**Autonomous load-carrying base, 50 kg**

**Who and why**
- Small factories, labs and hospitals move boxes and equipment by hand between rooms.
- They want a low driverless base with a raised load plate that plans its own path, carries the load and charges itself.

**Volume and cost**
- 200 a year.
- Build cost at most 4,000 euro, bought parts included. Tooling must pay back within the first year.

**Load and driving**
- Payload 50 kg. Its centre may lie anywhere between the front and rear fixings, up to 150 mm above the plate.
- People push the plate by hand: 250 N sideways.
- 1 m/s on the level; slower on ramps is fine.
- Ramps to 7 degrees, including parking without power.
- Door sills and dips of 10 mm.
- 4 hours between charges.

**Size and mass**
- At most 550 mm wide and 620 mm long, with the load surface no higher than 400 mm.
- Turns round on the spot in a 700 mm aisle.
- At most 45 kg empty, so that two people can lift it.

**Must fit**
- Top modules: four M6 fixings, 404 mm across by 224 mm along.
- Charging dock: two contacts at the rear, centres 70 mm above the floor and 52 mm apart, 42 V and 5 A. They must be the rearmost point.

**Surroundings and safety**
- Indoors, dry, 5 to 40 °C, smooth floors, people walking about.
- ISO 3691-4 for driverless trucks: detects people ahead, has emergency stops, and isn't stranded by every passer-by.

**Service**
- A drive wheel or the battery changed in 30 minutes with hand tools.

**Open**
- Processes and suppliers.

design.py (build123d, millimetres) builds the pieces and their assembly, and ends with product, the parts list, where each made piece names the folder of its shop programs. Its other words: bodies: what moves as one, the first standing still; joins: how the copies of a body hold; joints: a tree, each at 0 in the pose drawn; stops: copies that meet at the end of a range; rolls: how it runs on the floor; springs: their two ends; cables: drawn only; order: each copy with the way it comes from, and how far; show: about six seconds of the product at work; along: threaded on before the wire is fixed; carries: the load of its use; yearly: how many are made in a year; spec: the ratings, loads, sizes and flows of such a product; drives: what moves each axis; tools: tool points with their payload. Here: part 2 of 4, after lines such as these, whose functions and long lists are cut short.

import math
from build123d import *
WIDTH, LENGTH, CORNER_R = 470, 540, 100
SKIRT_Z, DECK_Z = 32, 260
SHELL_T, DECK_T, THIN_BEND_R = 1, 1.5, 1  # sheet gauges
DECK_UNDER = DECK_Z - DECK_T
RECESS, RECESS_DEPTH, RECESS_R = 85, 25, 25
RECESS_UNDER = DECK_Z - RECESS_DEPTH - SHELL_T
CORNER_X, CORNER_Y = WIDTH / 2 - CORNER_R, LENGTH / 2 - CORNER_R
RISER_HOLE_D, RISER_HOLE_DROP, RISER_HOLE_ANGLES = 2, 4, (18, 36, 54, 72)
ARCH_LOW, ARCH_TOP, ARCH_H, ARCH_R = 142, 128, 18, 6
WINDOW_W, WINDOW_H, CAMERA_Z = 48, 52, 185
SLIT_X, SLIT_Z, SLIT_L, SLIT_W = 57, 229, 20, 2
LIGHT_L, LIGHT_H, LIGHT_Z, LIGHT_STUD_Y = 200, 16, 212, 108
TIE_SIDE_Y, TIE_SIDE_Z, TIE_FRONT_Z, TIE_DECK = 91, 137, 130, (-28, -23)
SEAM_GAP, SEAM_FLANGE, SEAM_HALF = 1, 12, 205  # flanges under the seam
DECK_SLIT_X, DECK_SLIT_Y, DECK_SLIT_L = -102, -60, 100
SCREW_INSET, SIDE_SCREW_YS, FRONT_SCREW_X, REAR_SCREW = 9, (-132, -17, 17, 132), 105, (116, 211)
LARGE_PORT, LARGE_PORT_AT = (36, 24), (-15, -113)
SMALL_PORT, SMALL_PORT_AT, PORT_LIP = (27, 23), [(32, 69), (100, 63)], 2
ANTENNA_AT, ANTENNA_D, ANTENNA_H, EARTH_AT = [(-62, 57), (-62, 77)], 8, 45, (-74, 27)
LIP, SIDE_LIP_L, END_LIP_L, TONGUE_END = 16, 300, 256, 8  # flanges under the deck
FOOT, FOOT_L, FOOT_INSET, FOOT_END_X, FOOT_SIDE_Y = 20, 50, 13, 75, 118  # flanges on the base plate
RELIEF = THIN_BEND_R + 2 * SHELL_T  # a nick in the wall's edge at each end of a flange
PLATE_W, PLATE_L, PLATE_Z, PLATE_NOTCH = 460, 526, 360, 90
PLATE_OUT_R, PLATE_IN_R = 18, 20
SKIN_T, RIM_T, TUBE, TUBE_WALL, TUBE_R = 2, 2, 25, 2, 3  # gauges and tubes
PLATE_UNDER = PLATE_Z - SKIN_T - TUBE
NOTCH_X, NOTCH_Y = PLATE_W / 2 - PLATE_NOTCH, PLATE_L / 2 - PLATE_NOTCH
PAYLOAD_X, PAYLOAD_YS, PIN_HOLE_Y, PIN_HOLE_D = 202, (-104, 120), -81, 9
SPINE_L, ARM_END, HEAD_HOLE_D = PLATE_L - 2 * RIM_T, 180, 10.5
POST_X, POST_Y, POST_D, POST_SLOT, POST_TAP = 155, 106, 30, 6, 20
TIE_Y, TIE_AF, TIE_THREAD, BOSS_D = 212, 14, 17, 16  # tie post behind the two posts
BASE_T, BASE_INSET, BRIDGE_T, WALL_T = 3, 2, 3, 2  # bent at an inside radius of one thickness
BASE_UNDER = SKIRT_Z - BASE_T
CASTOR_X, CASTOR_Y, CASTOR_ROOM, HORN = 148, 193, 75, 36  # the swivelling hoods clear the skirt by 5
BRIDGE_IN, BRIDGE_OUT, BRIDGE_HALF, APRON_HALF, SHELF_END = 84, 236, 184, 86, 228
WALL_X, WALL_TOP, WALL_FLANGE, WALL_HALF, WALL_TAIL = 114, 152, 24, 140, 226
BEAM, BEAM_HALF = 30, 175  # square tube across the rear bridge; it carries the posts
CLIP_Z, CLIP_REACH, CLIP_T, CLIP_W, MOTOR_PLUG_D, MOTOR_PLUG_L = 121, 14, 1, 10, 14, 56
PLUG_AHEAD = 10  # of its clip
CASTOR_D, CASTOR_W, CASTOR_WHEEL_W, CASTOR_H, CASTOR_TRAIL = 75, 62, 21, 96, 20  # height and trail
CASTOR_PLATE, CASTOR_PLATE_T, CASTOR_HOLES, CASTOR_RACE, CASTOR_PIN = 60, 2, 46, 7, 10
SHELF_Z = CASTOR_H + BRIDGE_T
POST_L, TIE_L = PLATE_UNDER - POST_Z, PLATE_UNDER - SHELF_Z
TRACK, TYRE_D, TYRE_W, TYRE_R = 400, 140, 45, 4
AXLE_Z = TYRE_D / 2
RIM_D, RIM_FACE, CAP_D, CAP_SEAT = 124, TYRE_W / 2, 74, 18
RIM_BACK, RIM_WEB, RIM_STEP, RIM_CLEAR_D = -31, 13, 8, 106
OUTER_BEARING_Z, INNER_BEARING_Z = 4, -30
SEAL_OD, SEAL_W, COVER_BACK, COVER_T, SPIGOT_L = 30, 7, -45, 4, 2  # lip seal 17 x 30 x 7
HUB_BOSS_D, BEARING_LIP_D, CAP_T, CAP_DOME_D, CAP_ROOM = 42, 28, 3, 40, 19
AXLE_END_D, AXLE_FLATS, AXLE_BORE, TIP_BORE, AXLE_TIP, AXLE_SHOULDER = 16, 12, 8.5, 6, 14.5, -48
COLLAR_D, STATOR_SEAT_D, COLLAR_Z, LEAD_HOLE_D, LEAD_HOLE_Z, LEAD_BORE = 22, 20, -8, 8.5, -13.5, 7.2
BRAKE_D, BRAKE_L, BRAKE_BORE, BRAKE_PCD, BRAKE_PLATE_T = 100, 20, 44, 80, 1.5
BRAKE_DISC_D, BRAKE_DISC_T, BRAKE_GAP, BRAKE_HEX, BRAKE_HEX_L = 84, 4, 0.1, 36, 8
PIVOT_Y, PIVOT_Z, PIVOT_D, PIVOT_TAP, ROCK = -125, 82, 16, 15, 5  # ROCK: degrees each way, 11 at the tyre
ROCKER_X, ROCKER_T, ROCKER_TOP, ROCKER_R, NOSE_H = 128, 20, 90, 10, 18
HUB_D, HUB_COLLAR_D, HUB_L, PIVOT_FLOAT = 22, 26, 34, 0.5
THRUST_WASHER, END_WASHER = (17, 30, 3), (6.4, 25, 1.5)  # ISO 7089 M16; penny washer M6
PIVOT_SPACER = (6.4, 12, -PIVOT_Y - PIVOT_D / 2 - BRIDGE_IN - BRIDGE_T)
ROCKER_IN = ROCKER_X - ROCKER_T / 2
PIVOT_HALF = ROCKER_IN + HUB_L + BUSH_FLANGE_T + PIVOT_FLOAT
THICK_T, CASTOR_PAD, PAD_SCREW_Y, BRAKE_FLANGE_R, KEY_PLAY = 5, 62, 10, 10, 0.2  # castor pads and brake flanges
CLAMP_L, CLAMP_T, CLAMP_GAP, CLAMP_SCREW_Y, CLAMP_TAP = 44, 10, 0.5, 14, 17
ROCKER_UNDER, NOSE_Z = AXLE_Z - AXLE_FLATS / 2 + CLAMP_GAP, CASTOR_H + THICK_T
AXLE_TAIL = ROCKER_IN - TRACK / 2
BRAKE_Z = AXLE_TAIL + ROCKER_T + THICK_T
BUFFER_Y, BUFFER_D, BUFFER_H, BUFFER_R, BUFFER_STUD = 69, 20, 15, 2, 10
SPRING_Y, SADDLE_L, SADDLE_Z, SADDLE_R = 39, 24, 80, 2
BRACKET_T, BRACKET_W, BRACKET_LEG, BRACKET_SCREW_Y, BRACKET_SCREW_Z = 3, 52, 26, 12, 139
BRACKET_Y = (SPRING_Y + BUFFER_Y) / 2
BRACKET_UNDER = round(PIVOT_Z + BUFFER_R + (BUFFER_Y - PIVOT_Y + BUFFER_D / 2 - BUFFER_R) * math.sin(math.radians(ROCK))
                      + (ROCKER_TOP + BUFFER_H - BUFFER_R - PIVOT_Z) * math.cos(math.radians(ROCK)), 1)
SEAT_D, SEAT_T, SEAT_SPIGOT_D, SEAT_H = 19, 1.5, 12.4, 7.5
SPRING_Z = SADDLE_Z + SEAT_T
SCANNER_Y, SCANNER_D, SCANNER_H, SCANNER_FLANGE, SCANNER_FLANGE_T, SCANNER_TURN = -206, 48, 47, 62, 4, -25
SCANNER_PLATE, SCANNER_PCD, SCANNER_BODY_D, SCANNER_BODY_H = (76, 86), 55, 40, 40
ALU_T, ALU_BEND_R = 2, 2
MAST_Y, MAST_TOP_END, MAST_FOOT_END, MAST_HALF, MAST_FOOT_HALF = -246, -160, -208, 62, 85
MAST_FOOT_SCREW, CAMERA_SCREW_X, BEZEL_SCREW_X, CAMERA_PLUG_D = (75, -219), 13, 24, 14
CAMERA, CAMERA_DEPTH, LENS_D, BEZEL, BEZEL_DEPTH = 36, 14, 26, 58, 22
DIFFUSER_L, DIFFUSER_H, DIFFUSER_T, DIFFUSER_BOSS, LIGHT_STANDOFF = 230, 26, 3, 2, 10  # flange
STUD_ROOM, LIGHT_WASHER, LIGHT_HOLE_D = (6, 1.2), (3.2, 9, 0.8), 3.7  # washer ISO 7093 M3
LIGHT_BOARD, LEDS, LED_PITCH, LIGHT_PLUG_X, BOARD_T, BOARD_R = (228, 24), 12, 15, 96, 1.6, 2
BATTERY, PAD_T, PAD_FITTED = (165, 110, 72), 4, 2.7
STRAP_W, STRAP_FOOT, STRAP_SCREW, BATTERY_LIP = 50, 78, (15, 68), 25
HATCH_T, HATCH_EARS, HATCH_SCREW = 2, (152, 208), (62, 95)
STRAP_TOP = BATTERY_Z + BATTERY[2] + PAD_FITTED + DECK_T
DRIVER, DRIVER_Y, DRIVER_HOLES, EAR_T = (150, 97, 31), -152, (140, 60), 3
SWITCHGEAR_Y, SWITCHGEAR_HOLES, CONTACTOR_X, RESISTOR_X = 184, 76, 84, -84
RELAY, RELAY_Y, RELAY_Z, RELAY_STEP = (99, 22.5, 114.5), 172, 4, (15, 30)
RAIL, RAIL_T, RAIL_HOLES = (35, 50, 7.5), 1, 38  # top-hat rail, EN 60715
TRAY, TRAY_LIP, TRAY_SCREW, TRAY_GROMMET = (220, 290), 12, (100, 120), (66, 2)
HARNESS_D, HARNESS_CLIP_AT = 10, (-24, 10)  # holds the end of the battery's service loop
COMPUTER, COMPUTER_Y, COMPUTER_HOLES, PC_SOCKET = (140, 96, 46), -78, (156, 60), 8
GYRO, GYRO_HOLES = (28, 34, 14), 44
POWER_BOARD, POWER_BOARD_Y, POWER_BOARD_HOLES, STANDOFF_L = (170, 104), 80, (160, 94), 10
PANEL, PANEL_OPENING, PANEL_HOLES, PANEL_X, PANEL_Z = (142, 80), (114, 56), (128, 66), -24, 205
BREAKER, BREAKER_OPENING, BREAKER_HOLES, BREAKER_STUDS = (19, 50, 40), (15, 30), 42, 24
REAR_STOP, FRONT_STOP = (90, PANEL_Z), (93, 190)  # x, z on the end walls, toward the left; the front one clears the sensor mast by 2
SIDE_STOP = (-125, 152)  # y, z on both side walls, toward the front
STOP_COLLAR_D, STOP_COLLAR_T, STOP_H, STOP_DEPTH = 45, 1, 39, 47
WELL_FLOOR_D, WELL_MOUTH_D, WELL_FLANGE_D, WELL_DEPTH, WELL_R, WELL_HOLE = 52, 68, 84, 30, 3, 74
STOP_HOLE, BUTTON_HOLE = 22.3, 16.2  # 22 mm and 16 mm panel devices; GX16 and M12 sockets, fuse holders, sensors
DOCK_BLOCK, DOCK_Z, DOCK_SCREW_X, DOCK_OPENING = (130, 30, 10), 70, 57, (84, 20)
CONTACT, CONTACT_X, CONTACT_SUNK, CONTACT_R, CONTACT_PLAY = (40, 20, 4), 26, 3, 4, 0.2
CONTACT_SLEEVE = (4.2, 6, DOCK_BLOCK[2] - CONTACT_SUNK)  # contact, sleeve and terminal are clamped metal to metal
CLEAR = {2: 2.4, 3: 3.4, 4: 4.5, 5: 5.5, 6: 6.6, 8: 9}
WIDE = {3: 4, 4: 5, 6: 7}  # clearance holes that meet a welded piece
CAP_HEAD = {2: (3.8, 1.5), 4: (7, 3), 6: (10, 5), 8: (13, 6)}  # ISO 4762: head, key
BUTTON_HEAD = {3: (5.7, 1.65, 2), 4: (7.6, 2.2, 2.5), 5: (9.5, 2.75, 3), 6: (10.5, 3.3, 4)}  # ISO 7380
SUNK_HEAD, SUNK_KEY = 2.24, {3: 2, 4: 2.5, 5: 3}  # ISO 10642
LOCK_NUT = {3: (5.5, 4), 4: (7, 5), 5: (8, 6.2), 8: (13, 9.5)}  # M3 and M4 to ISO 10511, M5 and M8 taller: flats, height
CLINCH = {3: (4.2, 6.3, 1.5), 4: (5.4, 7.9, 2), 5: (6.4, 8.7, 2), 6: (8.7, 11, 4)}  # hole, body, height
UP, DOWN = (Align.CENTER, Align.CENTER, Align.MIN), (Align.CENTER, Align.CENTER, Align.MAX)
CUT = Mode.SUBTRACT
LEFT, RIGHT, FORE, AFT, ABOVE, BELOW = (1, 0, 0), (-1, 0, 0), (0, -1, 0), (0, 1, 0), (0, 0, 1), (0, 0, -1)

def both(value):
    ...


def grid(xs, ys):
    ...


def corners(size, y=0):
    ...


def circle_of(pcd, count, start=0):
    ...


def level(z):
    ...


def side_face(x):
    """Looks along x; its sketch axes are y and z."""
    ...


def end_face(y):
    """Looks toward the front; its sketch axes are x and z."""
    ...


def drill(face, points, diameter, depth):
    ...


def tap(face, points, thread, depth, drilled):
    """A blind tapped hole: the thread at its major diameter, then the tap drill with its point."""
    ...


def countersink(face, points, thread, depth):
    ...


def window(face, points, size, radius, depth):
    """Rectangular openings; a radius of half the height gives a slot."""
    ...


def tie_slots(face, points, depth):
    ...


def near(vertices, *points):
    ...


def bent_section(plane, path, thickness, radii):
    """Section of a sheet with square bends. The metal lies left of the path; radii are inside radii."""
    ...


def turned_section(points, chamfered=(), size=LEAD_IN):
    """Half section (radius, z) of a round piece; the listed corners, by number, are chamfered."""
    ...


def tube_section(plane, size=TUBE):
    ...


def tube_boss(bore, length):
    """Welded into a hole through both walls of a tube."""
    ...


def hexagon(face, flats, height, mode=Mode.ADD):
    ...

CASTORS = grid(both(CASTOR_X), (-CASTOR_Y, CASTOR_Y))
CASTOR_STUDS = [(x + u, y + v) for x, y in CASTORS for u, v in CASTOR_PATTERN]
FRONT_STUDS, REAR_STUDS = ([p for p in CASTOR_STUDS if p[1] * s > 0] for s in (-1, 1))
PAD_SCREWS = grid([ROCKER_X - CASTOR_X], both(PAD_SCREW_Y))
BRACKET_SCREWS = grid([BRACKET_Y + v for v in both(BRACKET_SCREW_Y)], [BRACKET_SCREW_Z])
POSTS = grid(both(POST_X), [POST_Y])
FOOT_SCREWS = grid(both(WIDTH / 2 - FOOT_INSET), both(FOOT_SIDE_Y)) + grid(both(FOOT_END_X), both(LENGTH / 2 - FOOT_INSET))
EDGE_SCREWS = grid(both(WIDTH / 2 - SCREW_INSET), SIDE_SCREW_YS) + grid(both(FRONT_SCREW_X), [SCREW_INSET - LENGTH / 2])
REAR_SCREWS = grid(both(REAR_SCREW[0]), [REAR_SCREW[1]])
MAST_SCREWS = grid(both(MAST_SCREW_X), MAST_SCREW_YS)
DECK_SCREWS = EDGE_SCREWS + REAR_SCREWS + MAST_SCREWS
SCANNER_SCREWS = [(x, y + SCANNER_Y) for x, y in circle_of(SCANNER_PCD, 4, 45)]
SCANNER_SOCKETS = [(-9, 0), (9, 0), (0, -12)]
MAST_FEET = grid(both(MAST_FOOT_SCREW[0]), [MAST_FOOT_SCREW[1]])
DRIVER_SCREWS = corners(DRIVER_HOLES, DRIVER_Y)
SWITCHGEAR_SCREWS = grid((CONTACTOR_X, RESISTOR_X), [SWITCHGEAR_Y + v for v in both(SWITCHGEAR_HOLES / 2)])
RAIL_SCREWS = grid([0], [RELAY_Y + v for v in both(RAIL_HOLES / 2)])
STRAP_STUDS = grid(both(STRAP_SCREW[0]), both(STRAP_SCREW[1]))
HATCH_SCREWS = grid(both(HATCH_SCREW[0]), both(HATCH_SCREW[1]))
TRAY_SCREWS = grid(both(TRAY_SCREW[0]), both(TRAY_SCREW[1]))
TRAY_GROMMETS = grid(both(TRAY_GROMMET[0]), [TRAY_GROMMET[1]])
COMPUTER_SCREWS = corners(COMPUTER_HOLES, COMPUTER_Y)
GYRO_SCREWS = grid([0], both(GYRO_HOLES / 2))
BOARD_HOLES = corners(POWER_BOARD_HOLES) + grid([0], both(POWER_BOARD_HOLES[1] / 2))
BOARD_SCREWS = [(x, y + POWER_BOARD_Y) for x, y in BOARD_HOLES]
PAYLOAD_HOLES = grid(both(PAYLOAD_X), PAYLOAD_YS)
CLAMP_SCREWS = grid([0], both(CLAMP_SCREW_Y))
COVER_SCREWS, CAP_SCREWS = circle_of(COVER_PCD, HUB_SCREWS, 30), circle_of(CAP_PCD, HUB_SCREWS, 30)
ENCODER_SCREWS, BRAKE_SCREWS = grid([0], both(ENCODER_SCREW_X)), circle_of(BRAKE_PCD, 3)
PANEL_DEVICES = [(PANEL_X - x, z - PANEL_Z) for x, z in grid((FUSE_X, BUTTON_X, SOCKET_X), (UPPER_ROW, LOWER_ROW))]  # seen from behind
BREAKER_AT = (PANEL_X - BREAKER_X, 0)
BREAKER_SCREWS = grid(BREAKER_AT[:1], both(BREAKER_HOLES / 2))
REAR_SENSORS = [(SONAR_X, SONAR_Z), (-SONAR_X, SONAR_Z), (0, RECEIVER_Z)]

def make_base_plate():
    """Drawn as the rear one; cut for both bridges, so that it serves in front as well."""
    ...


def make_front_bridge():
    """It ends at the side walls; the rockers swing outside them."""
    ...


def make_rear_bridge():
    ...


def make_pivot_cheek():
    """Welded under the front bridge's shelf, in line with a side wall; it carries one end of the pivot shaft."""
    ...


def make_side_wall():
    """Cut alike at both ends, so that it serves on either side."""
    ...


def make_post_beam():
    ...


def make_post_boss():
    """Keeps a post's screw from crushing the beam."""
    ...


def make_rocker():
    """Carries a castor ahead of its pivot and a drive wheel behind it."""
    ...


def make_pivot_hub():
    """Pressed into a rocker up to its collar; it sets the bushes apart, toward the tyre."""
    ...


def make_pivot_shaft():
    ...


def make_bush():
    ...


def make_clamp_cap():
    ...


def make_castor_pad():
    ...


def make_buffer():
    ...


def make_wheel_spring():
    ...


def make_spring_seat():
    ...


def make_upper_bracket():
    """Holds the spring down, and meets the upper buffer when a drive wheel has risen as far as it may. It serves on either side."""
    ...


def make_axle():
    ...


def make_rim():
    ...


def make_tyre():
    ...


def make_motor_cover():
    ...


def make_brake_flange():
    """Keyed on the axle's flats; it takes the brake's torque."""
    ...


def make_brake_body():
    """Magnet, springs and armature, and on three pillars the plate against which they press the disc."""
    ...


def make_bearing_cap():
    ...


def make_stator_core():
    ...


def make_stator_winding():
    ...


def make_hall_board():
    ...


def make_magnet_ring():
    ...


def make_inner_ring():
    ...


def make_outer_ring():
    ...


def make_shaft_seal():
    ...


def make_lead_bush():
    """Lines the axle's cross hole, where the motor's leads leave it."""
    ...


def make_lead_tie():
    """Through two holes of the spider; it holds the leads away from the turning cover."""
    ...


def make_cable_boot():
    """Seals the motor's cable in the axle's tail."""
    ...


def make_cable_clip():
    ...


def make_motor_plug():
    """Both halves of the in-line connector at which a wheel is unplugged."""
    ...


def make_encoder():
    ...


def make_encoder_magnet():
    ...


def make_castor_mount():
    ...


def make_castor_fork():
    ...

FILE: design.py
def make_castor_wheel():
    radius, wide = CASTOR_D / 2, CASTOR_WHEEL_W
    with BuildPart() as wheel:
        with BuildSketch(Plane.XZ) as section:
            Polygon((4.05, 0), (radius, 0), (radius, wide), (radius - 7, wide), (radius - 8, wide - 2), (10, wide - 2),
                    (9, wide), (0, wide), (0, wide - 3.8), (4.05, wide - 3.8), align=None)
            fillet(section.vertices().group_by(Axis.X)[-1], 3)
        revolve(axis=Axis.Z)
    return wheel.part


# ================================================================ shell and deck
def turn_in(edge, length, depth):
    """Bends a flange in from a wall's edge. The place lies on that edge, outside; x points out, and z away from the wall."""
    bend = THIN_BEND_R + SHELL_T
    wall = Plane(edge * Plane.YZ.location)
    window(wall, [(0, 0)], (length, 2 * bend), 0, SHELL_T)
    window(wall, grid(both((length + SHELL_T) / 2), [0]), (SHELL_T, 2 * RELIEF), SHELL_T / 2, SHELL_T)
    section = bent_section(Plane(edge * Plane.XZ.location), [(0, -bend), (0, 0), (-depth, 0)], SHELL_T, THIN_BEND_R)
    extrude(section, amount=length / 2, both=True)


def on_half(points, rear):
    """Those of the screws that go into one half of the shell."""
    return [(x, y) for x, y in points if ((x < 0) if WIDTH / 2 - abs(x) < LENGTH / 2 - abs(y) else (y > 0)) == rear]


def shell_half(rear):
    """One side wall, one end wall and two corners, drawn as the front half; the rear half is turned round."""
    path = [(-WIDTH / 2, -CORNER_Y), (-WIDTH / 2, -LENGTH / 2), (WIDTH / 2, -LENGTH / 2), (WIDTH / 2, CORNER_Y)]
    past = CORNER_R - RECESS
    reach = math.sqrt(CORNER_R ** 2 - past ** 2)
    side, end = side_face(WIDTH / 2), end_face(-LENGTH / 2)
    with BuildPart() as shell:
        extrude(bent_section(level(SKIRT_Z), path, SHELL_T, CORNER_R - SHELL_T), amount=DECK_UNDER - SKIRT_Z, dir=ABOVE)
        with BuildSketch(level(RECESS_UNDER)):  # corner recesses, cut square to the sheet
            for s in both(1):
                wedge = [(0, 0), (2 * past, -2 * reach), (2 * reach, -2 * past)][::s]
                Polygon(*[(s * (CORNER_X + u), v - CORNER_Y) for u, v in wedge], align=None)
        extrude(amount=RECESS_DEPTH + SHELL_T, mode=CUT)
        with BuildSketch(side) as arch:
            Polygon((-ARCH_LOW / 2, SKIRT_Z), (ARCH_LOW / 2, SKIRT_Z), (ARCH_TOP / 2, SKIRT_Z + ARCH_H),
                    (-ARCH_TOP / 2, SKIRT_Z + ARCH_H), align=None)
            fillet(arch.vertices().group_by(Axis.Y)[-1], ARCH_R)
        extrude(amount=-SHELL_T, mode=CUT)
        for wall, out, lip_l, foot_at in ((Rot(0, 0, 0), WIDTH / 2, SIDE_LIP_L, FOOT_SIDE_Y), (Rot(0, 0, -90), LENGTH / 2, END_LIP_L, FOOT_END_X)):
            turn_in(wall * Pos(out, 0, DECK_UNDER), lip_l, LIP)
            for along in both(foot_at):
                turn_in(wall * Pos(out, along, SKIRT_Z) * Rot(180, 0, 0), FOOT_L, FOOT)
        if rear:  # two tongues reach the deck's hindmost screws
            with BuildSketch(level(DECK_UNDER)) as tongues:
                with Locations(*grid(both(REAR_SCREW[0]), [LIP - LENGTH / 2])):
                    Rectangle(END_LIP_L - 2 * REAR_SCREW[0], LENGTH / 2 - LIP - REAR_SCREW[1] + TONGUE_END, align=(Align.CENTER, Align.MIN))
                fillet(tongues.vertices().group_by(Axis.Y)[-1], 5)
            extrude(amount=-SHELL_T)
        s = -1 if rear else 1
        drill(level(DECK_UNDER), [(s * x, s * y) for x, y in on_half(EDGE_SCREWS + REAR_SCREWS, rear)], CLINCH[3][0], SHELL_T)
        drill(level(SKIRT_Z + SHELL_T), on_half(FOOT_SCREWS, False), CLINCH[4][0], SHELL_T)
        window(side, [(0, LIGHT_Z)], (LIGHT_L, LIGHT_H), LIGHT_H / 2, SHELL_T)
        tie_slots(side, [(s * TIE_SIDE_Y, TIE_SIDE_Z)], SHELL_T)
        for wall, (along, z) in ((end, REAR_STOP if rear else FRONT_STOP), (side, SIDE_STOP)):
            drill(wall, [(s * along, z)], WELL_HOLE, SHELL_T)
        if rear:
            window(end, [(-PANEL_X, PANEL_Z)], PANEL_OPENING, 5, SHELL_T)
            drill(end, [(x - PANEL_X, z) for x, z in corners(PANEL_HOLES, PANEL_Z)], CLINCH[3][0], SHELL_T)
            window(end, [(0, DOCK_Z)], DOCK_OPENING, 5, SHELL_T)
            drill(end, grid(both(DOCK_SCREW_X), [DOCK_Z]), CLINCH[4][0], SHELL_T)
            drill(end, REAR_SENSORS, BUTTON_HOLE, SHELL_T)
        else:
            window(end, [(0, CAMERA_Z)], (WINDOW_W, WINDOW_H), 1, SHELL_T)
            window(end, grid(both(SLIT_X), [SLIT_Z]), (SLIT_W, SLIT_L), SLIT_W / 2, SHELL_T)
            tie_slots(end, [(0, TIE_FRONT_Z)], SHELL_T)
    return shell.part


def make_front_shell():
    return shell_half(rear=False)


def make_rear_shell():
    return shell_half(rear=True)


def make_recess_floor():
    """About the centre of the shell's corner radius."""
    with BuildPart() as floor:
        with BuildSketch() as outline:
            with Locations((CORNER_R - RECESS, CORNER_R - RECESS)):
                Rectangle(2 * RECESS, 2 * RECESS, align=(Align.MIN, Align.MIN))
            fillet(near(outline.vertices(), (0, 0)), RECESS_R)
            Circle(CORNER_R, mode=Mode.INTERSECT)
        extrude(amount=SHELL_T)
    return floor.part


def well_contour(behind=0):
    """A stop well's face (radius, z) from the hole to the flange's edge, or the line so far behind that face."""
    shift = behind * math.tan(math.atan2(WELL_DEPTH, (WELL_MOUTH_D - WELL_FLOOR_D) / 2) / 2)
    return [(STOP_HOLE / 2, -behind), (WELL_FLOOR_D / 2 + shift, -behind), (WELL_MOUTH_D / 2 + shift, WELL_DEPTH - behind),
            (WELL_FLANGE_D / 2, WELL_DEPTH - behind)]


def make_stop_well():
    """Welded behind a wall. A stop button stands far enough out of it for a palm, and is not torn off by a door frame."""
    face, rear = well_contour(), well_contour(SHELL_T)
    with BuildPart() as well:
        with BuildSketch(Plane.XZ) as section:
            Polygon(*rear, *reversed(face), align=None)
            fillet(near(section.vertices(), face[1], rear[2]), WELL_R)
            fillet(near(section.vertices(), rear[1], face[2]), WELL_R + SHELL_T)
        revolve(axis=Axis.Z)
    return well.part


def make_recess_riser():
    past, height = CORNER_R - RECESS, DECK_UNDER - RECESS_UNDER
    tip = round(math.sqrt((CORNER_R - SHELL_T) ** 2 - past ** 2) - 0.05, 1)
    with BuildPart() as riser:
        extrude(bent_section(Plane.XY, [(tip, past), (past, past), (past, tip)], SHELL_T, RECESS_R), amount=height, dir=ABOVE)
        for angle in RISER_HOLE_ANGLES:
            inward = Vector(1, 0).rotate(Axis.Z, angle)
            centre = Vector(past + RECESS_R, past + RECESS_R, height - RISER_HOLE_DROP)
            drill(Plane(centre, z_dir=inward), [(0, 0)], RISER_HOLE_D, 2 * RECESS_R)
    return riser.part


def deck_panel(s):
    """The deck ahead of the seam (s = -1) or behind it (s = 1), with a flange turned down along the seam."""
    edge, top = s * SEAM_GAP / 2, level(DECK_Z)
    root = edge + s * (THIN_BEND_R + DECK_T)
    path = [(root + s, DECK_Z), (edge, DECK_Z), (edge, DECK_Z - SEAM_FLANGE)][::s]
    with BuildPart() as deck:
        with BuildSketch(level(DECK_UNDER)):
            RectangleRounded(WIDTH, LENGTH, CORNER_R)
            with GridLocations(WIDTH, LENGTH, 2, 2):
                RectangleRounded(2 * RECESS, 2 * RECESS, RECESS_R, mode=CUT)
            with Locations((0, edge - s * LENGTH / 2)):
                Rectangle(2 * WIDTH, LENGTH, mode=CUT)
            Rectangle(2 * SEAM_HALF, 2 * abs(root), mode=CUT)
            with Locations(*grid(both(SEAM_HALF + DECK_T / 2), [0])):  # bend reliefs
                SlotCenterToCenter(2 * (abs(root) + DECK_T), DECK_T, rotation=90, mode=CUT)
        extrude(amount=DECK_T)
        extrude(bent_section(Plane.YZ, path, DECK_T, THIN_BEND_R), amount=SEAM_HALF, both=True)
        drill(top, [p for p in DECK_SCREWS if p[1] * s > 0], WIDE[3], DECK_T)
        if s < 0:
            window(top, [(0, SCANNER_Y)], [v + 1 for v in SCANNER_PLATE], 2, DECK_T)
            window(top, [LARGE_PORT_AT], LARGE_PORT, 2, DECK_T)
            window(top, [(DECK_SLIT_X, DECK_SLIT_Y)], (DECK_T, DECK_SLIT_L), DECK_T / 2, DECK_T)
            tie_slots(top, [TIE_DECK], DECK_T)
        else:
            window(top, SMALL_PORT_AT, SMALL_PORT, 2, DECK_T)
            drill(top, POSTS, POST_D + 2.5, DECK_T)
            drill(top, [(0, TIE_Y)], TIE_AF + 6, DECK_T)
            drill(top, ANTENNA_AT, 6.5, DECK_T)  # SMA bulkheads
            drill(top, [EARTH_AT], CLEAR[3], DECK_T)
    return deck.part


def make_front_deck():
    return deck_panel(-1)


def make_rear_deck():
    return deck_panel(1)


def port_grommet(size):
    """A membrane grommet for the leads of a top module."""
    with BuildPart() as grommet:
        for z, height, more in ((0, 0.8, PORT_LIP), (-DECK_T, DECK_T, 0), (-DECK_T - 1.2, 1.2, 0.6)):
            with BuildSketch(level(z)):
                RectangleRounded(size[0] + 2 * more, size[1] + 2 * more, 2 + more / 2)
            extrude(amount=height)
        window(level(0.8), [(0, 0)], (size[0] - 4, size[1] - 4), 2, 2.5)
    return grommet.part


def make_large_port():
    return port_grommet(LARGE_PORT)


def make_small_port():
    return port_grommet(SMALL_PORT)


# ================================================================ load plate and posts
def make_plate_skin():
    with BuildPart() as skin:
        with BuildSketch() as outline:
            Rectangle(PLATE_W, 2 * NOTCH_Y)
            Rectangle(2 * NOTCH_X, PLATE_L)
            fillet(near(outline.vertices(), *grid(both(NOTCH_X), both(NOTCH_Y))), PLATE_IN_R)
            tips = grid(both(PLATE_W / 2), both(NOTCH_Y)) + grid(both(NOTCH_X), both(PLATE_L / 2))
            fillet(near(outline.vertices(), *tips), PLATE_OUT_R)
        extrude(amount=SKIN_T)
        drill(level(SKIN_T), PAYLOAD_HOLES, CLINCH[6][0], SKIN_T)
        drill(level(SKIN_T), POSTS, HEAD_HOLE_D, SKIN_T)
        drill(level(SKIN_T), [(0, PIN_HOLE_Y)], PIN_HOLE_D, SKIN_T)
    return skin.part


def make_end_rim():
    half = [(NOTCH_X + PLATE_IN_R, NOTCH_Y), (NOTCH_X, NOTCH_Y), (NOTCH_X, PLATE_L / 2)]
    radii = [PLATE_IN_R, PLATE_OUT_R - RIM_T]
    with BuildPart() as rim:
        extrude(bent_section(Plane.XY, half + [(-x, y) for x, y in reversed(half)], RIM_T, radii + radii[::-1]), amount=TUBE, dir=ABOVE)
    return rim.part


def make_side_rim():
    half = [(NOTCH_X + PLATE_IN_R, -NOTCH_Y), (PLATE_W / 2, -NOTCH_Y)]
    with BuildPart() as rim:
        extrude(bent_section(Plane.XY, half + [(x, -y) for x, y in reversed(half)], RIM_T, PLATE_OUT_R - RIM_T), amount=TUBE, dir=ABOVE)
    return rim.part


def make_spine():
    with BuildPart() as spine:
        extrude(tube_section(Plane.XZ), amount=SPINE_L / 2, both=True)
        drill(level(TUBE / 2), [(0, PIN_HOLE_Y)], PIN_HOLE_D, TUBE)
        drill(level(TUBE / 2), [(0, TIE_Y)], BOSS_D, TUBE)
    return spine.part


def make_plate_arm():
    with BuildPart() as arm:
        extrude(tube_section(side_face(TUBE / 2)), amount=ARM_END - TUBE / 2, dir=LEFT)
        drill(level(TUBE / 2), [(POST_X, 0)], HEAD_HOLE_D, TUBE / 2)
        drill(level(TUBE / 2), [(POST_X, 0)], CLEAR[6], TUBE)
    return arm.part


def make_tie_boss():
    return tube_boss(8, TUBE)  # M8 through


def post_section():
    with BuildSketch() as section:
        Circle(POST_D / 2)
        with PolarLocations(POST_D / 2, 4, 0):
            Rectangle(2 * 4, POST_SLOT, mode=CUT)
        with PolarLocations(POST_D / 2 - 5.5, 4, 0):
            RectangleRounded(5, POST_SLOT + 4, 1, mode=CUT)
        Circle(2.5, mode=CUT)
    return section.sketch


def make_post():
    with BuildPart() as post:
        extrude(post_section(), amount=POST_L, dir=ABOVE)
        drill(level(POST_L), [(0, 0)], 6, POST_TAP)  # M6
        tap(Plane.XY.reverse(), [(0, 0)], 8, POST_TAP, POST_TAP + 4)
    return post.part


def make_tie_post():
    end = [(0, TIE_THREAD), (3, TIE_THREAD), (4, TIE_THREAD - 1), (4, 2), (3.1, 2), (3.1, 0), (0, 0)]  # M8 with its relief
    with BuildPart() as post:
        hexagon(Plane.XY, TIE_AF, TIE_L)
        revolve(turned_section([(r, TIE_L + z) for r, z in end]), Axis.Z)
        revolve(turned_section([(r, -z) for r, z in end]), Axis.Z)
    return post.part


# ================================================================ sensors and lights
def make_sensor_mast():
    path = [(MAST_TOP_END, DECK_UNDER), (MAST_Y, DECK_UNDER), (MAST_Y, SHELF_Z), (MAST_FOOT_END, SHELF_Z)]
    half = [(MAST_FOOT_HALF, SHELF_Z - 1), (MAST_FOOT_HALF, SHELF_Z + 20), (MAST_HALF, CAMERA_Z), (MAST_HALF, DECK_Z)]
    with BuildPart() as mast:
        extrude(bent_section(Plane.YZ, path, ALU_T, ALU_BEND_R), amount=MAST_FOOT_HALF + 1, both=True)
        with BuildSketch(Plane.XZ):
            Polygon(*half, *[(-x, z) for x, z in reversed(half)], align=None)
        extrude(amount=LENGTH / 2, mode=Mode.INTERSECT)
        top, front = level(DECK_UNDER), end_face(MAST_Y)
        drill(top, MAST_SCREWS + SCANNER_SCREWS, CLINCH[3][0], ALU_T)
        drill(top, [(0, SCANNER_Y)], SCANNER_BODY_D + 1, ALU_T)
        drill(level(SHELF_Z + ALU_T), MAST_FEET, WIDE[4], ALU_T)
        drill(front, grid(both(CAMERA_SCREW_X) + both(BEZEL_SCREW_X), [CAMERA_Z]), CLEAR[3], ALU_T)
        drill(front, [(0, CAMERA_Z)], CAMERA_PLUG_D, ALU_T)
    return mast.part


def make_scanner_plate():
    with BuildPart() as plate:
        with BuildSketch():
            RectangleRounded(*SCANNER_PLATE, 2)
        extrude(amount=ALU_T)
        drill(level(ALU_T), [(0, 0)], SCANNER_BODY_D + 0.4, ALU_T)
        drill(level(ALU_T), circle_of(SCANNER_PCD, 4, 45), CLEAR[3], ALU_T)
    return plate.part


def make_scanner_base():
    with BuildPart() as base:
        Cylinder(SCANNER_FLANGE / 2, SCANNER_FLANGE_T, align=UP)
        chamfer(base.edges().group_by(Axis.Z)[-1], 0.5)
        Cylinder(SCANNER_BODY_D / 2, SCANNER_BODY_H, align=DOWN)
        Cylinder(5, SCANNER_FLANGE_T + 12, align=UP)  # spindle
        drill(level(SCANNER_FLANGE_T), circle_of(SCANNER_PCD, 4, 45), CLEAR[3], SCANNER_FLANGE_T)
        drill(level(-SCANNER_BODY_H).reverse(), SCANNER_SOCKETS, 8, 5)  # M8 sockets for supply, data and the protective field
    return base.part


def make_scanner_head():
    radius = SCANNER_D / 2
    with BuildPart() as head:
        with BuildSketch(Plane.XZ) as section:
            Polygon((0, 0), (radius, 0), (radius, SCANNER_H - 3), (8, SCANNER_H - 1), (0, SCANNER_H - 1), align=None)
            fillet(near(section.vertices(), (radius, SCANNER_H - 3)), 6)
        revolve(axis=Axis.Z)
        with Locations((0, 0, SCANNER_H - 1)):
            Cylinder(3, 1.5, align=UP)
        with Locations((0, 0, 2)), PolarLocations(radius + 1, 2, -70, 72):  # two flats beside the window
            Box(4.4, radius, SCANNER_H - 10, align=UP, mode=CUT)
        window(side_face(radius), [(0, 16)], (13, 25), 1, 6)
        with Locations((radius - 7, 0, 3.5)):  # lens
            Cylinder(4, 17, align=UP)
        drill(Plane.XY.reverse(), [(0, 0)], 10.1, 12)
    return head.part


def make_camera():
    with BuildPart() as camera:
        Box(CAMERA, CAMERA, CAMERA_DEPTH, align=UP)
        Cylinder(LENS_D / 2, BEZEL_DEPTH, align=UP)
        drill(level(BEZEL_DEPTH), [(0, 0)], LENS_D - 6, 2)
        drill(Plane.XY.reverse(), grid(both(CAMERA_SCREW_X), [0]), 3, 6)  # M3
        window(Plane.XY.reverse(), [(0, 0)], (9, 3.4), 1.7, 5)  # USB-C socket
    return camera.part


def make_camera_lens():
    with BuildPart() as lens:
        with BuildSketch(Plane.XZ):
            with BuildLine():
                Polyline((0, 2), (0, 0), (LENS_D / 2 - 3, 0), (LENS_D / 2 - 3, 0.5))
                RadiusArc((0, 2), (LENS_D / 2 - 3, 0.5), 35)
            make_face()
        revolve(axis=Axis.Z)
    return lens.part


def make_camera_bezel():
    with BuildPart() as bezel:
        with BuildSketch():
            RectangleRounded(BEZEL, BEZEL, 3)
        extrude(amount=BEZEL_DEPTH)
        window(Plane.XY.reverse(), [(0, 0)], (CAMERA + 2, BEZEL - 6), 1, BEZEL_DEPTH - 4)
        drill(level(BEZEL_DEPTH), [(0, 0)], LENS_D + 1, BEZEL_DEPTH)
        with Locations((0, 0, BEZEL_DEPTH)):
            Cone(LENS_D / 2 + 2, LENS_D / 2 + 6, 2, align=DOWN, mode=CUT)
        drill(Plane.XY.reverse(), grid(both(BEZEL_SCREW_X), [0]), 2.3, 11)
    return bezel.part


def make_diffuser():
    studs = grid(both(LIGHT_STUD_Y), [0])
    with BuildPart() as diffuser:
        with BuildSketch():
            RectangleRounded(DIFFUSER_L, DIFFUSER_H, 3)
        extrude(amount=-DIFFUSER_T)
        with BuildSketch():
            SlotOverall(LIGHT_L - 0.6, LIGHT_H - 0.6)
        extrude(amount=DIFFUSER_BOSS)
        drill(Plane.XY, studs, WIDE[3], DIFFUSER_T)
        drill(Plane.XY, studs, *STUD_ROOM)  # room for the studs' flanges
    return diffuser.part


def circuit_board(size, holes, diameter=3.2):
    with BuildPart() as board:
        with BuildSketch():
            RectangleRounded(*size, BOARD_R)
        extrude(amount=BOARD_T)
        drill(level(BOARD_T), holes, diameter, BOARD_T)
    return board.part


def make_light_board():
    return circuit_board(LIGHT_BOARD, grid(both(LIGHT_STUD_Y), [0]), LIGHT_HOLE_D)


def make_power_board():
    return circuit_board(POWER_BOARD, BOARD_HOLES)


def make_antenna():
    with BuildPart() as antenna:
        Cylinder(ANTENNA_D / 2, ANTENNA_H, align=UP)
        fillet(antenna.edges().group_by(Axis.Z)[-1], 3)
        Cylinder(ANTENNA_D / 2 + 1.5, 3, align=UP)  # plastic foot
        Cylinder(3.175, 9, align=DOWN)  # SMA, 1/4-36
    return antenna.part


# ================================================================ supply and control
def make_battery_tray():
    """Carries the battery, and closes its bay from below."""
    half = BATTERY[0] / 2 + 0.5 + 2 * HATCH_T
    path = [(-half, BATTERY_LIP), (-half, 0), (half, 0), (half, BATTERY_LIP)]
    with BuildPart() as tray:
        extrude(bent_section(Plane.XZ, path, HATCH_T, HATCH_T), amount=BATTERY[1] / 2, both=True)
        fillet(tray.edges().filter_by(Axis.X).group_by(Axis.Z)[-1], 5)
        with BuildSketch():
            RectangleRounded(*HATCH_EARS, 8)
        extrude(amount=HATCH_T)
        drill(level(HATCH_T), STRAP_STUDS, 5, HATCH_T)
        drill(level(HATCH_T), HATCH_SCREWS, CLEAR[4], HATCH_T)
    return tray.part


def make_battery_strap():
    leg, low = BATTERY[1] / 2 + 0.5 + DECK_T, BASE_UNDER + DECK_T
    half = [(STRAP_FOOT, low), (leg, low), (leg, STRAP_TOP)]
    with BuildPart() as strap:
        extrude(bent_section(Plane.YZ, half + [(-y, z) for y, z in reversed(half)], DECK_T, THIN_BEND_R), amount=STRAP_W / 2, both=True)
        drill(level(low), STRAP_STUDS, 6, DECK_T)
    return strap.part


def make_battery_pad():
    with BuildPart() as pad:
        with BuildSketch():
            RectangleRounded(STRAP_W, BATTERY[1] - 10, 3)
        extrude(amount=PAD_T)
    return pad.part


def make_battery():
    with BuildPart() as battery:
        Box(*BATTERY, align=UP)
        fillet(battery.edges(), 3)
        with Locations((55, 40, BATTERY[2])):  # XT60 socket
            Box(20, 12, 12, align=UP)
        with Locations((-55, 40, BATTERY[2])):  # socket for CAN and the thermistor
            Box(12, 8, 8, align=UP)
    return battery.part


def make_electronics_tray():
    half = TRAY[1] / 2
    path = [(-half, TRAY_LIP), (-half, 0), (half, 0), (half, TRAY_LIP)]
    with BuildPart() as tray:
        extrude(bent_section(Plane.YZ, path, ALU_T, ALU_BEND_R), amount=TRAY[0] / 2, both=True)
        fillet(tray.edges().filter_by(Axis.Y).group_by(Axis.Z)[-1], 3)
        drill(level(ALU_T), TRAY_SCREWS, WIDE[4], ALU_T)
        drill(level(ALU_T), COMPUTER_SCREWS + [HARNESS_CLIP_AT], CLINCH[4][0], ALU_T)
        drill(level(ALU_T), GYRO_SCREWS + BOARD_SCREWS, CLINCH[3][0], ALU_T)
        drill(level(ALU_T), TRAY_GROMMETS, 30, ALU_T)
    return tray.part


def make_grommet():
    with BuildPart() as grommet:
        revolve(turned_section([(12, 2), (18, 2), (18, 0), (15, 0), (15, -ALU_T), (18, -ALU_T), (18, -ALU_T - 2), (12, -ALU_T - 2)]), Axis.Z)
    return grommet.part


def foot(size, holes, thread):
    """The mounting foot of a bought unit."""
    Box(*size, EAR_T, align=UP)
    drill(level(EAR_T), holes, CLEAR[thread], EAR_T)


def make_computer():
    wide, deep, high = COMPUTER
    with BuildPart() as computer:
        foot((COMPUTER_HOLES[0] + 12, deep), corners(COMPUTER_HOLES), 4)
        Box(*COMPUTER, align=UP)
        with Locations((0, 0, high)), GridLocations(9, 0, 15, 1):  # cooling fins
            Box(5, deep, 9, align=DOWN, mode=CUT)
        for face in (end_face(-deep / 2), end_face(deep / 2).reverse()):
            middle = 20 * face.y_dir.Z
            window(face, [(-45, middle), (45, middle)], (14, 12), 0, PC_SOCKET)  # RJ45, supply
            window(face, [(-15, middle), (15, middle)], (13, 6), 0, PC_SOCKET)  # USB, CAN
        window(end_face(deep / 2).reverse(), grid((-25, 0, 25), [-31]), (22, 6), 0, PC_SOCKET)  # battery, inputs and outputs, rear sensors
    return computer.part

def make_gyro():
    with BuildPart() as gyro:
        foot((GYRO[0], GYRO_HOLES + 8), GYRO_SCREWS, 3)
        Box(*GYRO, align=UP)
        window(Plane((-GYRO[0] / 2, 0, 8), x_dir=AFT, z_dir=RIGHT), [(0, 0)], (9, 3.4), 1.7, 5)  # USB-C socket, facing across the tray
    return gyro.part


def make_motor_driver():
    wide, deep, high = DRIVER
    with BuildPart() as driver:
        foot((wide, deep), corners(DRIVER_HOLES), 4)
        Box(wide - 22, deep, high, align=UP)
        with Locations((0, 0, high)), GridLocations(8, 0, 15, 1):
            Box(4, deep, 4, align=DOWN, mode=CUT)
        with Locations(*[(x, deep / 2 + 4, 20) for x in (-50, -25, 0, 25, 50)]):  # keyed plugs
            Box(21, 8, 12)
    return driver.part


def switchgear_foot(wide):
    foot((wide, SWITCHGEAR_HOLES + 10), grid([0], both(SWITCHGEAR_HOLES / 2)), 4)


def make_contactor():
    with BuildPart() as contactor:
        switchgear_foot(20)
        Cylinder(22, 36, align=UP)
        with Locations(*grid(both(11), [0])):  # main terminals
            Cylinder(3, 44, align=UP)
        with Locations((0, 23, 22)):  # socket of the coil and the mirror contact
            Box(10, 8, 8)
    return contactor.part


def make_relay_rail():
    wide, long, high = RAIL
    half = [(wide / 2, high - RAIL_T), (wide / 2 - 4, high - RAIL_T), (wide / 2 - 4, 0)]
    with BuildPart() as rail:
        extrude(bent_section(Plane.XZ, [(-x, z) for x, z in half] + half[::-1], RAIL_T, 0.8), amount=long / 2, both=True)
        drill(level(RAIL_T), grid([0], both(RAIL_HOLES / 2)), CLEAR[4], RAIL_T)
    return rail.part


def make_safety_relay():
    wide, long, high = RAIL
    with BuildPart() as relay:
        with Locations((0, 0, RELAY_Z)):
            Box(*RELAY, align=UP)
        with Locations(*[(x, 0, RELAY_Z + RELAY[2]) for x in both(RELAY[0] / 2)]):  # steps for the terminal plugs
            Box(2 * RELAY_STEP[0], RELAY[1], RELAY_STEP[1], align=DOWN, mode=CUT)
        with BuildSketch(Plane.XZ):  # its sprung foot snaps over the rail's lips
            half = [(wide / 2, high), (wide / 2, high - RAIL_T), (wide / 2 - 0.6, high - RAIL_T), (wide / 2 + 0.4, RELAY_Z)]
            Polygon(*half[::-1], *[(-x, z) for x, z in half], align=None)
            with Locations(*grid(both(wide / 2 + 2.5), [RELAY_Z])):
                Rectangle(2, 12, align=(Align.CENTER, Align.MIN))
        extrude(amount=long, both=True, mode=CUT)
    return relay.part


def make_brake_resistor():
    with BuildPart() as resistor:
        switchgear_foot(40)
        Box(40, 64, 22, align=UP)
        with Locations((0, 0, 22)), GridLocations(7, 0, 5, 1):
            Box(3, 64, 4, align=DOWN, mode=CUT)
    return resistor.part


def make_rear_panel():
    with BuildPart() as panel:
        with BuildSketch():
            RectangleRounded(*PANEL, 6)
        extrude(amount=-DECK_T)
        drill(Plane.XY, corners(PANEL_HOLES), CLEAR[3], DECK_T)
        window(Plane.XY, [BREAKER_AT], BREAKER_OPENING, 1, DECK_T)
        drill(Plane.XY, BREAKER_SCREWS, CLEAR[3], DECK_T)
        drill(Plane.XY, PANEL_DEVICES, BUTTON_HOLE, DECK_T)
    return panel.part


def make_main_breaker():
    """Isolates the battery and guards the main leads; its face lies on the panel's back."""
    with BuildPart() as breaker:
        Box(*BREAKER, align=DOWN)
        with BuildSketch(Plane.YZ):  # rocker
            reach = BREAKER_OPENING[1] / 2 - 1
            Polygon((-reach, 0), (reach, 0), (reach, 3), (0, 3), (-reach, 7), align=None)
        extrude(amount=BREAKER_OPENING[0] / 2 - 0.5, both=True)
        with Locations((0, 0, -BREAKER[2])), Locations(*grid([0], both(BREAKER_STUDS / 2))):  # terminals under rubber boots
            Cylinder(5, 12, align=DOWN)
        drill(Plane.XY, grid([0], both(BREAKER_HOLES / 2)), 3, 6)  # M3
    return breaker.part


def make_stop_body():
    with BuildPart() as body:
        Cylinder(14.75, 11, align=UP)
        Cylinder(11, 13, align=DOWN)  # M22 x 1.5
        Cylinder(10, STOP_DEPTH, align=DOWN)
        drill(level(11), [(0, 0)], 16.2, 20)
        with Locations((0, 0, -STOP_DEPTH)):  # two contact chambers
            Box(1.5, 20, 24, align=UP, mode=CUT)
    return body.part


def make_stop_head():
    with BuildPart() as head:
        with Locations((0, 0, 20)):
            Cylinder(20, STOP_H - 20, align=UP)
            fillet(head.edges().group_by(Axis.Z)[-1], 8)
            Cylinder(8, 24, align=DOWN)
    return head.part


def panel_device(head, height, depth):
    with BuildPart() as device:
        Cylinder(head / 2, height, align=UP)
        chamfer(device.edges().group_by(Axis.Z)[-1], 0.8)
        Cylinder(8, depth, align=DOWN)  # M16
    return device.part


def make_push_button():
    with BuildPart() as button:
        add(panel_device(18, 2, 26))
        Cylinder(6, 2.3, align=UP)
    return button.part


def make_fuse_holder():
    with BuildPart() as holder:
        add(panel_device(18, 7, 38))
        window(level(7), [(0, 0)], (10, 1.5), 0, 2)  # the cap unscrews with a coin
    return holder.part


def make_rear_sensor():
    with BuildPart() as sensor:
        add(panel_device(20, 3, 24))
        drill(level(3), [(0, 0)], 14, 0.5)
    return sensor.part


def panel_socket(pins):
    with BuildPart() as socket:
        add(panel_device(20, 6, 15))
        drill(level(6), [(0, 0)], 12, 9)
        with Locations((0, 0, -3)), PolarLocations(3.5, pins):
            Cylinder(0.8, 6, align=UP)
        with Locations((0, 6, -3)):  # key
            Box(1.5, 2, 8, align=UP)
    return socket.part


def make_charge_socket():
    return panel_socket(3)


def make_network_socket():
    return panel_socket(4)


def make_dock_block():
    top = level(DOCK_BLOCK[2])
    with BuildPart() as block:
        with BuildSketch():
            RectangleRounded(*DOCK_BLOCK[:2], 5)
        extrude(amount=DOCK_BLOCK[2])
        window(top, grid(both(CONTACT_X), [0]), [v + 2 * CONTACT_PLAY for v in CONTACT[:2]], CONTACT_R, CONTACT_SUNK)
        drill(top, grid(both(CONTACT_X), [0]), CONTACT_SLEEVE[1] + 0.2, DOCK_BLOCK[2])
        drill(top, grid(both(DOCK_SCREW_X), [0]), CLEAR[4], DOCK_BLOCK[2])
        drill(top, grid(both(DOCK_SCREW_X), [0]), 8, 4)
    return block.part


def make_dock_contact():
    with BuildPart() as contact:
        with BuildSketch():
            RectangleRounded(*CONTACT[:2], CONTACT_R)
        extrude(amount=CONTACT[2])
        countersink(level(CONTACT[2]), [(0, 0)], 4, CONTACT[2])
    return contact.part


def make_ring_terminal():
    with BuildPart() as terminal:
        Cylinder(4, 0.8, align=UP)
        with Locations((6, 0, 0)):
            Box(8, 4, 0.8, align=UP)
        with Locations((12, 0, 0)):
            Box(8, 5, 5, align=UP)
        drill(level(0.8), [(0, 0)], 4.3, 0.8)
    return terminal.part


# ================================================================ standard fasteners
def make_cap_screw(d, length):
    head, key = CAP_HEAD[d]
    with BuildPart() as screw:
        Cylinder(head / 2, d, align=UP)
        Cylinder(d / 2, length, align=DOWN)
        hexagon(level(d).reverse(), key, d / 2, CUT)
    return screw.part


def make_button_screw(d, length):
    head, height, key = BUTTON_HEAD[d]
    with BuildPart() as screw:
        with BuildSketch(Plane.XZ):
            with BuildLine():
                Polyline((0.62 * key, height), (0, height), (0, -length), (d / 2, -length), (d / 2, 0), (head / 2, 0), (head / 2, 0.15 * height))
                RadiusArc((0.62 * key, height), (head / 2, 0.15 * height), 0.6 * head)
            make_face()
        revolve(axis=Axis.Z)
        hexagon(level(height).reverse(), key, 0.6 * height, CUT)
    return screw.part


def make_countersunk_screw(d, length):
    head = SUNK_HEAD * d / 2
    with BuildPart() as screw:
        revolve(turned_section([(0, 0), (head, 0), (d / 2, d / 2 - head), (d / 2, -length), (0, -length)]), Axis.Z)
        hexagon(Plane.XY.reverse(), SUNK_KEY[d], 0.4 * d, CUT)
    return screw.part


def make_tapping_screw():
    with BuildPart() as screw:
        revolve(turned_section([(0, 2.4), (1.8, 2.4), (2.75, 1.4), (2.75, 0), (1.45, 0), (1.45, -7.2), (0.3, -9.5), (0, -9.5)]), Axis.Z)
    return screw.part


def make_nut(d, flats, height):
    with BuildPart() as nut:
        hexagon(Plane.XY, flats, height)
        drill(level(height), [(0, 0)], d, height)
    return nut.part


def make_lock_nut(d):
    flats, height = LOCK_NUT[d]
    with BuildPart() as nut:
        hexagon(Plane.XY, flats, 0.75 * height)
        Cylinder(0.46 * flats, height, align=UP)
        drill(level(height), [(0, 0)], d, height)
    return nut.part


def make_clinch_nut(d):
    hole, body, height = CLINCH[d]
    with BuildPart() as nut:
        revolve(turned_section([(d / 2, -0.9), (hole / 2, -0.9), (hole / 2, 0), (body / 2, 0), (body / 2, height), (d / 2, height)]), Axis.Z)
    return nut.part


def make_sleeve(bore, outside, length):
    with BuildPart() as sleeve:
        Cylinder(outside / 2, length, align=UP)
        drill(level(length), [(0, 0)], bore, length)
    return sleeve.part


def make_clinch_stud(length):
    with BuildPart() as stud:
        Cylinder(2.5, length, align=UP)
    return stud.part


def make_weld_stud():
    with BuildPart() as stud:
        Cylinder(2.25, 1, align=UP)
        chamfer(stud.edges().group_by(Axis.Z)[-1], 0.25)
        Cylinder(1.5, 8, align=UP)
    return stud.part


# ================================================================ places
def seat(point, way):
    """A place whose z points the given way; on an upright wall its x is level."""
    return Plane(point, x_dir=LEFT if way[2] else Vector(ABOVE).cross(Vector(way)), z_dir=way).location


def on(points, z, way=ABOVE):
    return [seat((x, y, z), way) for x, y in points]


def each(frames, places):
    return [frame * place for frame in frames for place in places]


HALF_TURNS = [Rot(0, 0, 0), Rot(0, 0, 180)]  # the left side, then the right
HUBS = [Pos(s * TRACK / 2, 0, AXLE_Z) * Rot(0, s * 90, 0) for s in both(1)]
ROCKERS = [Pos(x, 0, 0) for x in both(ROCKER_X)]
PIVOTS = [seat((s * ROCKER_IN, PIVOT_Y, PIVOT_Z), (s, 0, 0)) for s in both(1)]
SPRING_SEATS = on([(0, SPRING_Y)], SADDLE_Z) + on([(0, SPRING_Y)], BRACKET_UNDER, BELOW)
PADS = [Pos(s * CASTOR_X, -CASTOR_Y, CASTOR_H) * turn for s, turn in zip(both(1), HALF_TURNS)]
SWIVELS = [Pos(x, y, CASTOR_H) * Rot(0, 0, -90) for x, y in CASTORS]
TWIN_WHEELS = [seat((CASTOR_TRAIL, s * (CASTOR_W / 2 - CASTOR_WHEEL_W), CASTOR_D / 2 - CASTOR_H), (0, s, 0)) for s in both(1)]
SHELL_CORNERS = [Pos(sx * CORNER_X, sy * CORNER_Y, RECESS_UNDER) * Rot(0, 0, 90 * k)
                 for k, (sx, sy) in enumerate([(1, 1), (-1, 1), (-1, -1), (1, -1)])]
LIGHTS = each(HALF_TURNS, [seat((WIDTH / 2 - SHELL_T, 0, LIGHT_Z), LEFT)])
LIGHT_STUDS = grid(both(LIGHT_STUD_Y), [0])
LIGHT_SEAT = -DIFFUSER_T - LIGHT_WASHER[2]
LIGHT_BACK = LIGHT_SEAT - LIGHT_STANDOFF - BOARD_T
CLIPS = [seat((s * (WALL_X - WALL_T), 0, CLIP_Z), (-s, 0, 0)) for s in both(1)]
IN_CLIP_X, IN_CLIP_Z = WALL_X - WALL_T - CLIP_T - MOTOR_PLUG_D / 2, CLIP_Z + CLIP_REACH
CAMERA_SEAT = seat((0, MAST_Y, CAMERA_Z), FORE)
HARNESS_SEAT = seat((*HARNESS_CLIP_AT, WALL_TOP), BELOW)
PANEL_SEAT = seat((PANEL_X, LENGTH / 2 + DECK_T, PANEL_Z), AFT)
DOCK_SEAT = seat((0, LENGTH / 2, DOCK_Z), AFT)
WELLS = [seat(point, way) * Pos(0, 0, -SHELL_T - WELL_DEPTH)
         for point, way in (((REAR_STOP[0], LENGTH / 2, REAR_STOP[1]), AFT), ((-WIDTH / 2, *SIDE_STOP), RIGHT),
                            ((FRONT_STOP[0], -LENGTH / 2, FRONT_STOP[1]), FORE), ((WIDTH / 2, *SIDE_STOP), LEFT))]
STOP_SEATS = each(WELLS, [Pos(0, 0, STOP_COLLAR_T)])
SENSOR_SEATS = [seat((x, LENGTH / 2, z), AFT) for x, z in REAR_SENSORS]
CONTACTS, DOCK_SCREWS = grid(both(CONTACT_X), [0]), grid(both(DOCK_SCREW_X), [0])
PLATE_MID = PLATE_UNDER + TUBE / 2
CLAMP_Z = ROCKER_UNDER - CLAMP_GAP - CLAMP_T
BRAKE_DISC_Z = BRAKE_Z + BRAKE_L - BRAKE_PLATE_T - BRAKE_GAP - BRAKE_DISC_T


def on_walls(points, x, way):
    """Places (y, z) on both side walls; way is 1 if they point outward."""
    return [seat((s * x, y, z), (s * way, 0, 0)) for s in both(1) for y, z in points]


def at_panel(x, z):
    return [PANEL_SEAT * Pos(PANEL_X - x, z - PANEL_Z, 0)]


if __name__ == "__main__":
    def copies(piece, places):
        return [place * piece for place in places]

    clinch_m3, clinch_m4, clinch_m6 = make_clinch_nut(3), make_clinch_nut(4), make_clinch_nut(6)
    m3x6, m4x8, m6x12 = make_button_screw(3, 6), make_button_screw(4, 8), make_button_screw(6, 12)
    panel_nut = make_nut(16, 18, 3)
    bearing_places = each(HUBS, [Pos(0, 0, INNER_BEARING_Z), Pos(0, 0, OUTER_BEARING_Z)])

    assembly = Compound(children=[
        *copies(make_base_plate(), HALF_TURNS),  # Base plate
        HALF_TURNS[1] * make_front_bridge(),  # Front bridge-1
        Location() * make_rear_bridge(),  # Rear bridge-1
        *copies(make_pivot_cheek(), on(grid(both(WALL_X - BRIDGE_T / 2), [0]), 0)),  # Pivot cheek
        *copies(make_side_wall(), HALF_TURNS),  # Side wall
        Pos(0, POST_Y, SHELF_Z + BEAM / 2) * make_post_beam(),  # Post beam-1
        *copies(make_post_boss(), on(POSTS, SHELF_Z)),  # Post boss
        *copies(make_clinch_stud(12), on(REAR_STUDS, SHELF_Z, BELOW)),  # Castor stud
        *copies(clinch_m4, on(DRIVER_SCREWS + MAST_FEET + SWITCHGEAR_SCREWS + RAIL_SCREWS, CASTOR_H, BELOW)),  # Shelf nut
        *copies(clinch_m4, on(TRAY_SCREWS, WALL_TOP - WALL_T, BELOW)),  # Tray nut
        *copies(clinch_m6, on_walls(BRACKET_SCREWS, WALL_X - WALL_T, -1)),  # Bracket nut
        *copies(clinch_m4, each(CLIPS, on([(0, 0)], -WALL_T, BELOW))),  # Clip nut
        *copies(make_cable_clip(), CLIPS),  # Cable clip
        *copies(m4x8, each(CLIPS, on([(0, 0)], 2 * CLIP_T))),  # Clip screw
        *copies(make_motor_plug(), [seat((x, -PLUG_AHEAD, IN_CLIP_Z), AFT) for x in both(IN_CLIP_X)]),  # Motor plug

        *copies(make_castor_mount(), SWIVELS),  # Castor mount
        *copies(make_castor_fork(), SWIVELS),  # Castor fork
        *copies(make_castor_wheel(), each(SWIVELS, TWIN_WHEELS)),  # Castor wheel
        *copies(make_lock_nut(5), on(CASTOR_STUDS, CASTOR_H - CASTOR_PLATE_T, BELOW)),  # Castor nut

        seat((0, PIVOT_Y, PIVOT_Z), LEFT) * Rot(0, 0, 90) * make_pivot_shaft(),  # Pivot shaft-1
        seat((0, -BRIDGE_IN - BRIDGE_T, PIVOT_Z), FORE) * make_sleeve(*PIVOT_SPACER),  # Shaft spacer-1
        seat((0, -BRIDGE_IN, PIVOT_Z), AFT) * make_cap_screw(6, 50),  # Shaft screw-1
        *copies(make_sleeve(*THRUST_WASHER), on_walls([(PIVOT_Y, PIVOT_Z)], WALL_X, 1)),  # Thrust washer
        *copies(make_sleeve(*END_WASHER), on_walls([(PIVOT_Y, PIVOT_Z)], PIVOT_HALF, 1)),  # End washer
        *copies(m6x12, on_walls([(PIVOT_Y, PIVOT_Z)], PIVOT_HALF + END_WASHER[2], 1)),  # Pivot screw
        *copies(make_upper_bracket(), each([Pos(0, BRACKET_Y, 0)], HALF_TURNS)),  # Upper bracket
        *copies(m6x12, on_walls(BRACKET_SCREWS, WALL_X + BRACKET_T, 1)),  # Bracket screw
        *copies(make_rocker(), ROCKERS),  # Rocker
        *copies(make_pivot_hub(), PIVOTS),  # Pivot hub
        *copies(make_bush(), each(PIVOTS, on([(0, 0)], HUB_L) + on([(0, 0)], 0, BELOW))),  # Bush
        *copies(make_buffer(), each(ROCKERS, on([(0, BUFFER_Y)], ROCKER_TOP) + on([(0, BUFFER_Y)], ROCKER_UNDER, BELOW))),  # Buffer
        *copies(make_wheel_spring(), each(ROCKERS, [Pos(0, SPRING_Y, SPRING_Z)])),  # Wheel spring
        *copies(make_spring_seat(), each(ROCKERS, SPRING_SEATS)),  # Spring seat
        *copies(make_button_screw(5, 16), each(each(ROCKERS, SPRING_SEATS), [Pos(0, 0, SEAT_H)])),  # Seat screw
        *copies(make_clinch_nut(5), each(ROCKERS, on([(0, SPRING_Y)], BRACKET_UNDER + BRACKET_T))),  # Seat nut
        *copies(make_castor_pad(), PADS),  # Castor pad
        *copies(make_clinch_stud(15), on(FRONT_STUDS, NOSE_Z, BELOW)),  # Pad stud
        *copies(make_countersunk_screw(5, 16), each(PADS, on(PAD_SCREWS, 0.1, BELOW))),  # Pad screw
        *copies(make_clamp_cap(), each(ROCKERS, [Pos(0, 0, CLAMP_Z)])),  # Clamp cap
        *copies(make_cap_screw(6, 25), each(ROCKERS, on(CLAMP_SCREWS, CLAMP_Z, BELOW))),  # Clamp screw

        *copies(make_axle(), HUBS),  # Axle
        *copies(make_lead_bush(), each(HUBS, [seat((0, COLLAR_D / 2, LEAD_HOLE_Z), AFT)])),  # Lead bush
        *copies(make_lead_tie(), HUBS),  # Lead tie
        *copies(make_cable_boot(), each(HUBS, [Pos(0, 0, AXLE_TAIL)])),  # Cable boot
        *copies(make_stator_core(), HUBS),  # Stator core
        *copies(make_stator_winding(), HUBS),  # Stator winding
        *copies(make_hall_board(), HUBS),  # Hall board
        *copies(make_inner_ring(), bearing_places),  # Bearing inner ring
        *copies(make_outer_ring(), bearing_places),  # Bearing outer ring
        *copies(make_encoder(), each(HUBS, [Pos(0, 0, AXLE_TIP)])),  # Encoder
        *copies(make_cap_screw(2, 6), each(HUBS, on(ENCODER_SCREWS, AXLE_TIP + BOARD_T))),  # Encoder screw
        *copies(make_rim(), HUBS),  # Rim
        *copies(make_tyre(), HUBS),  # Tyre
        *copies(make_magnet_ring(), HUBS),  # Magnet ring
        *copies(make_motor_cover(), HUBS),  # Motor cover
        *copies(make_shaft_seal(), each(HUBS, [Pos(0, 0, COVER_BACK)])),  # Shaft seal
        *copies(make_button_screw(3, 10), each(HUBS, on(COVER_SCREWS, RIM_BACK - COVER_T, BELOW))),  # Cover screw
        *copies(make_bearing_cap(), HUBS),  # Bearing cap
        *copies(make_encoder_magnet(), each(HUBS, [Pos(0, 0, CAP_ROOM)])),  # Encoder magnet
        *copies(make_countersunk_screw(3, 8), each(HUBS, on(CAP_SCREWS, CAP_SEAT + CAP_T - 0.1))),  # Cap screw
        *copies(make_brake_flange(), each(HUBS, [Pos(0, 0, BRAKE_Z - THICK_T)])),  # Brake flange
        *copies(make_brake_body(), each(HUBS, [Pos(0, 0, BRAKE_Z)])),  # Brake body
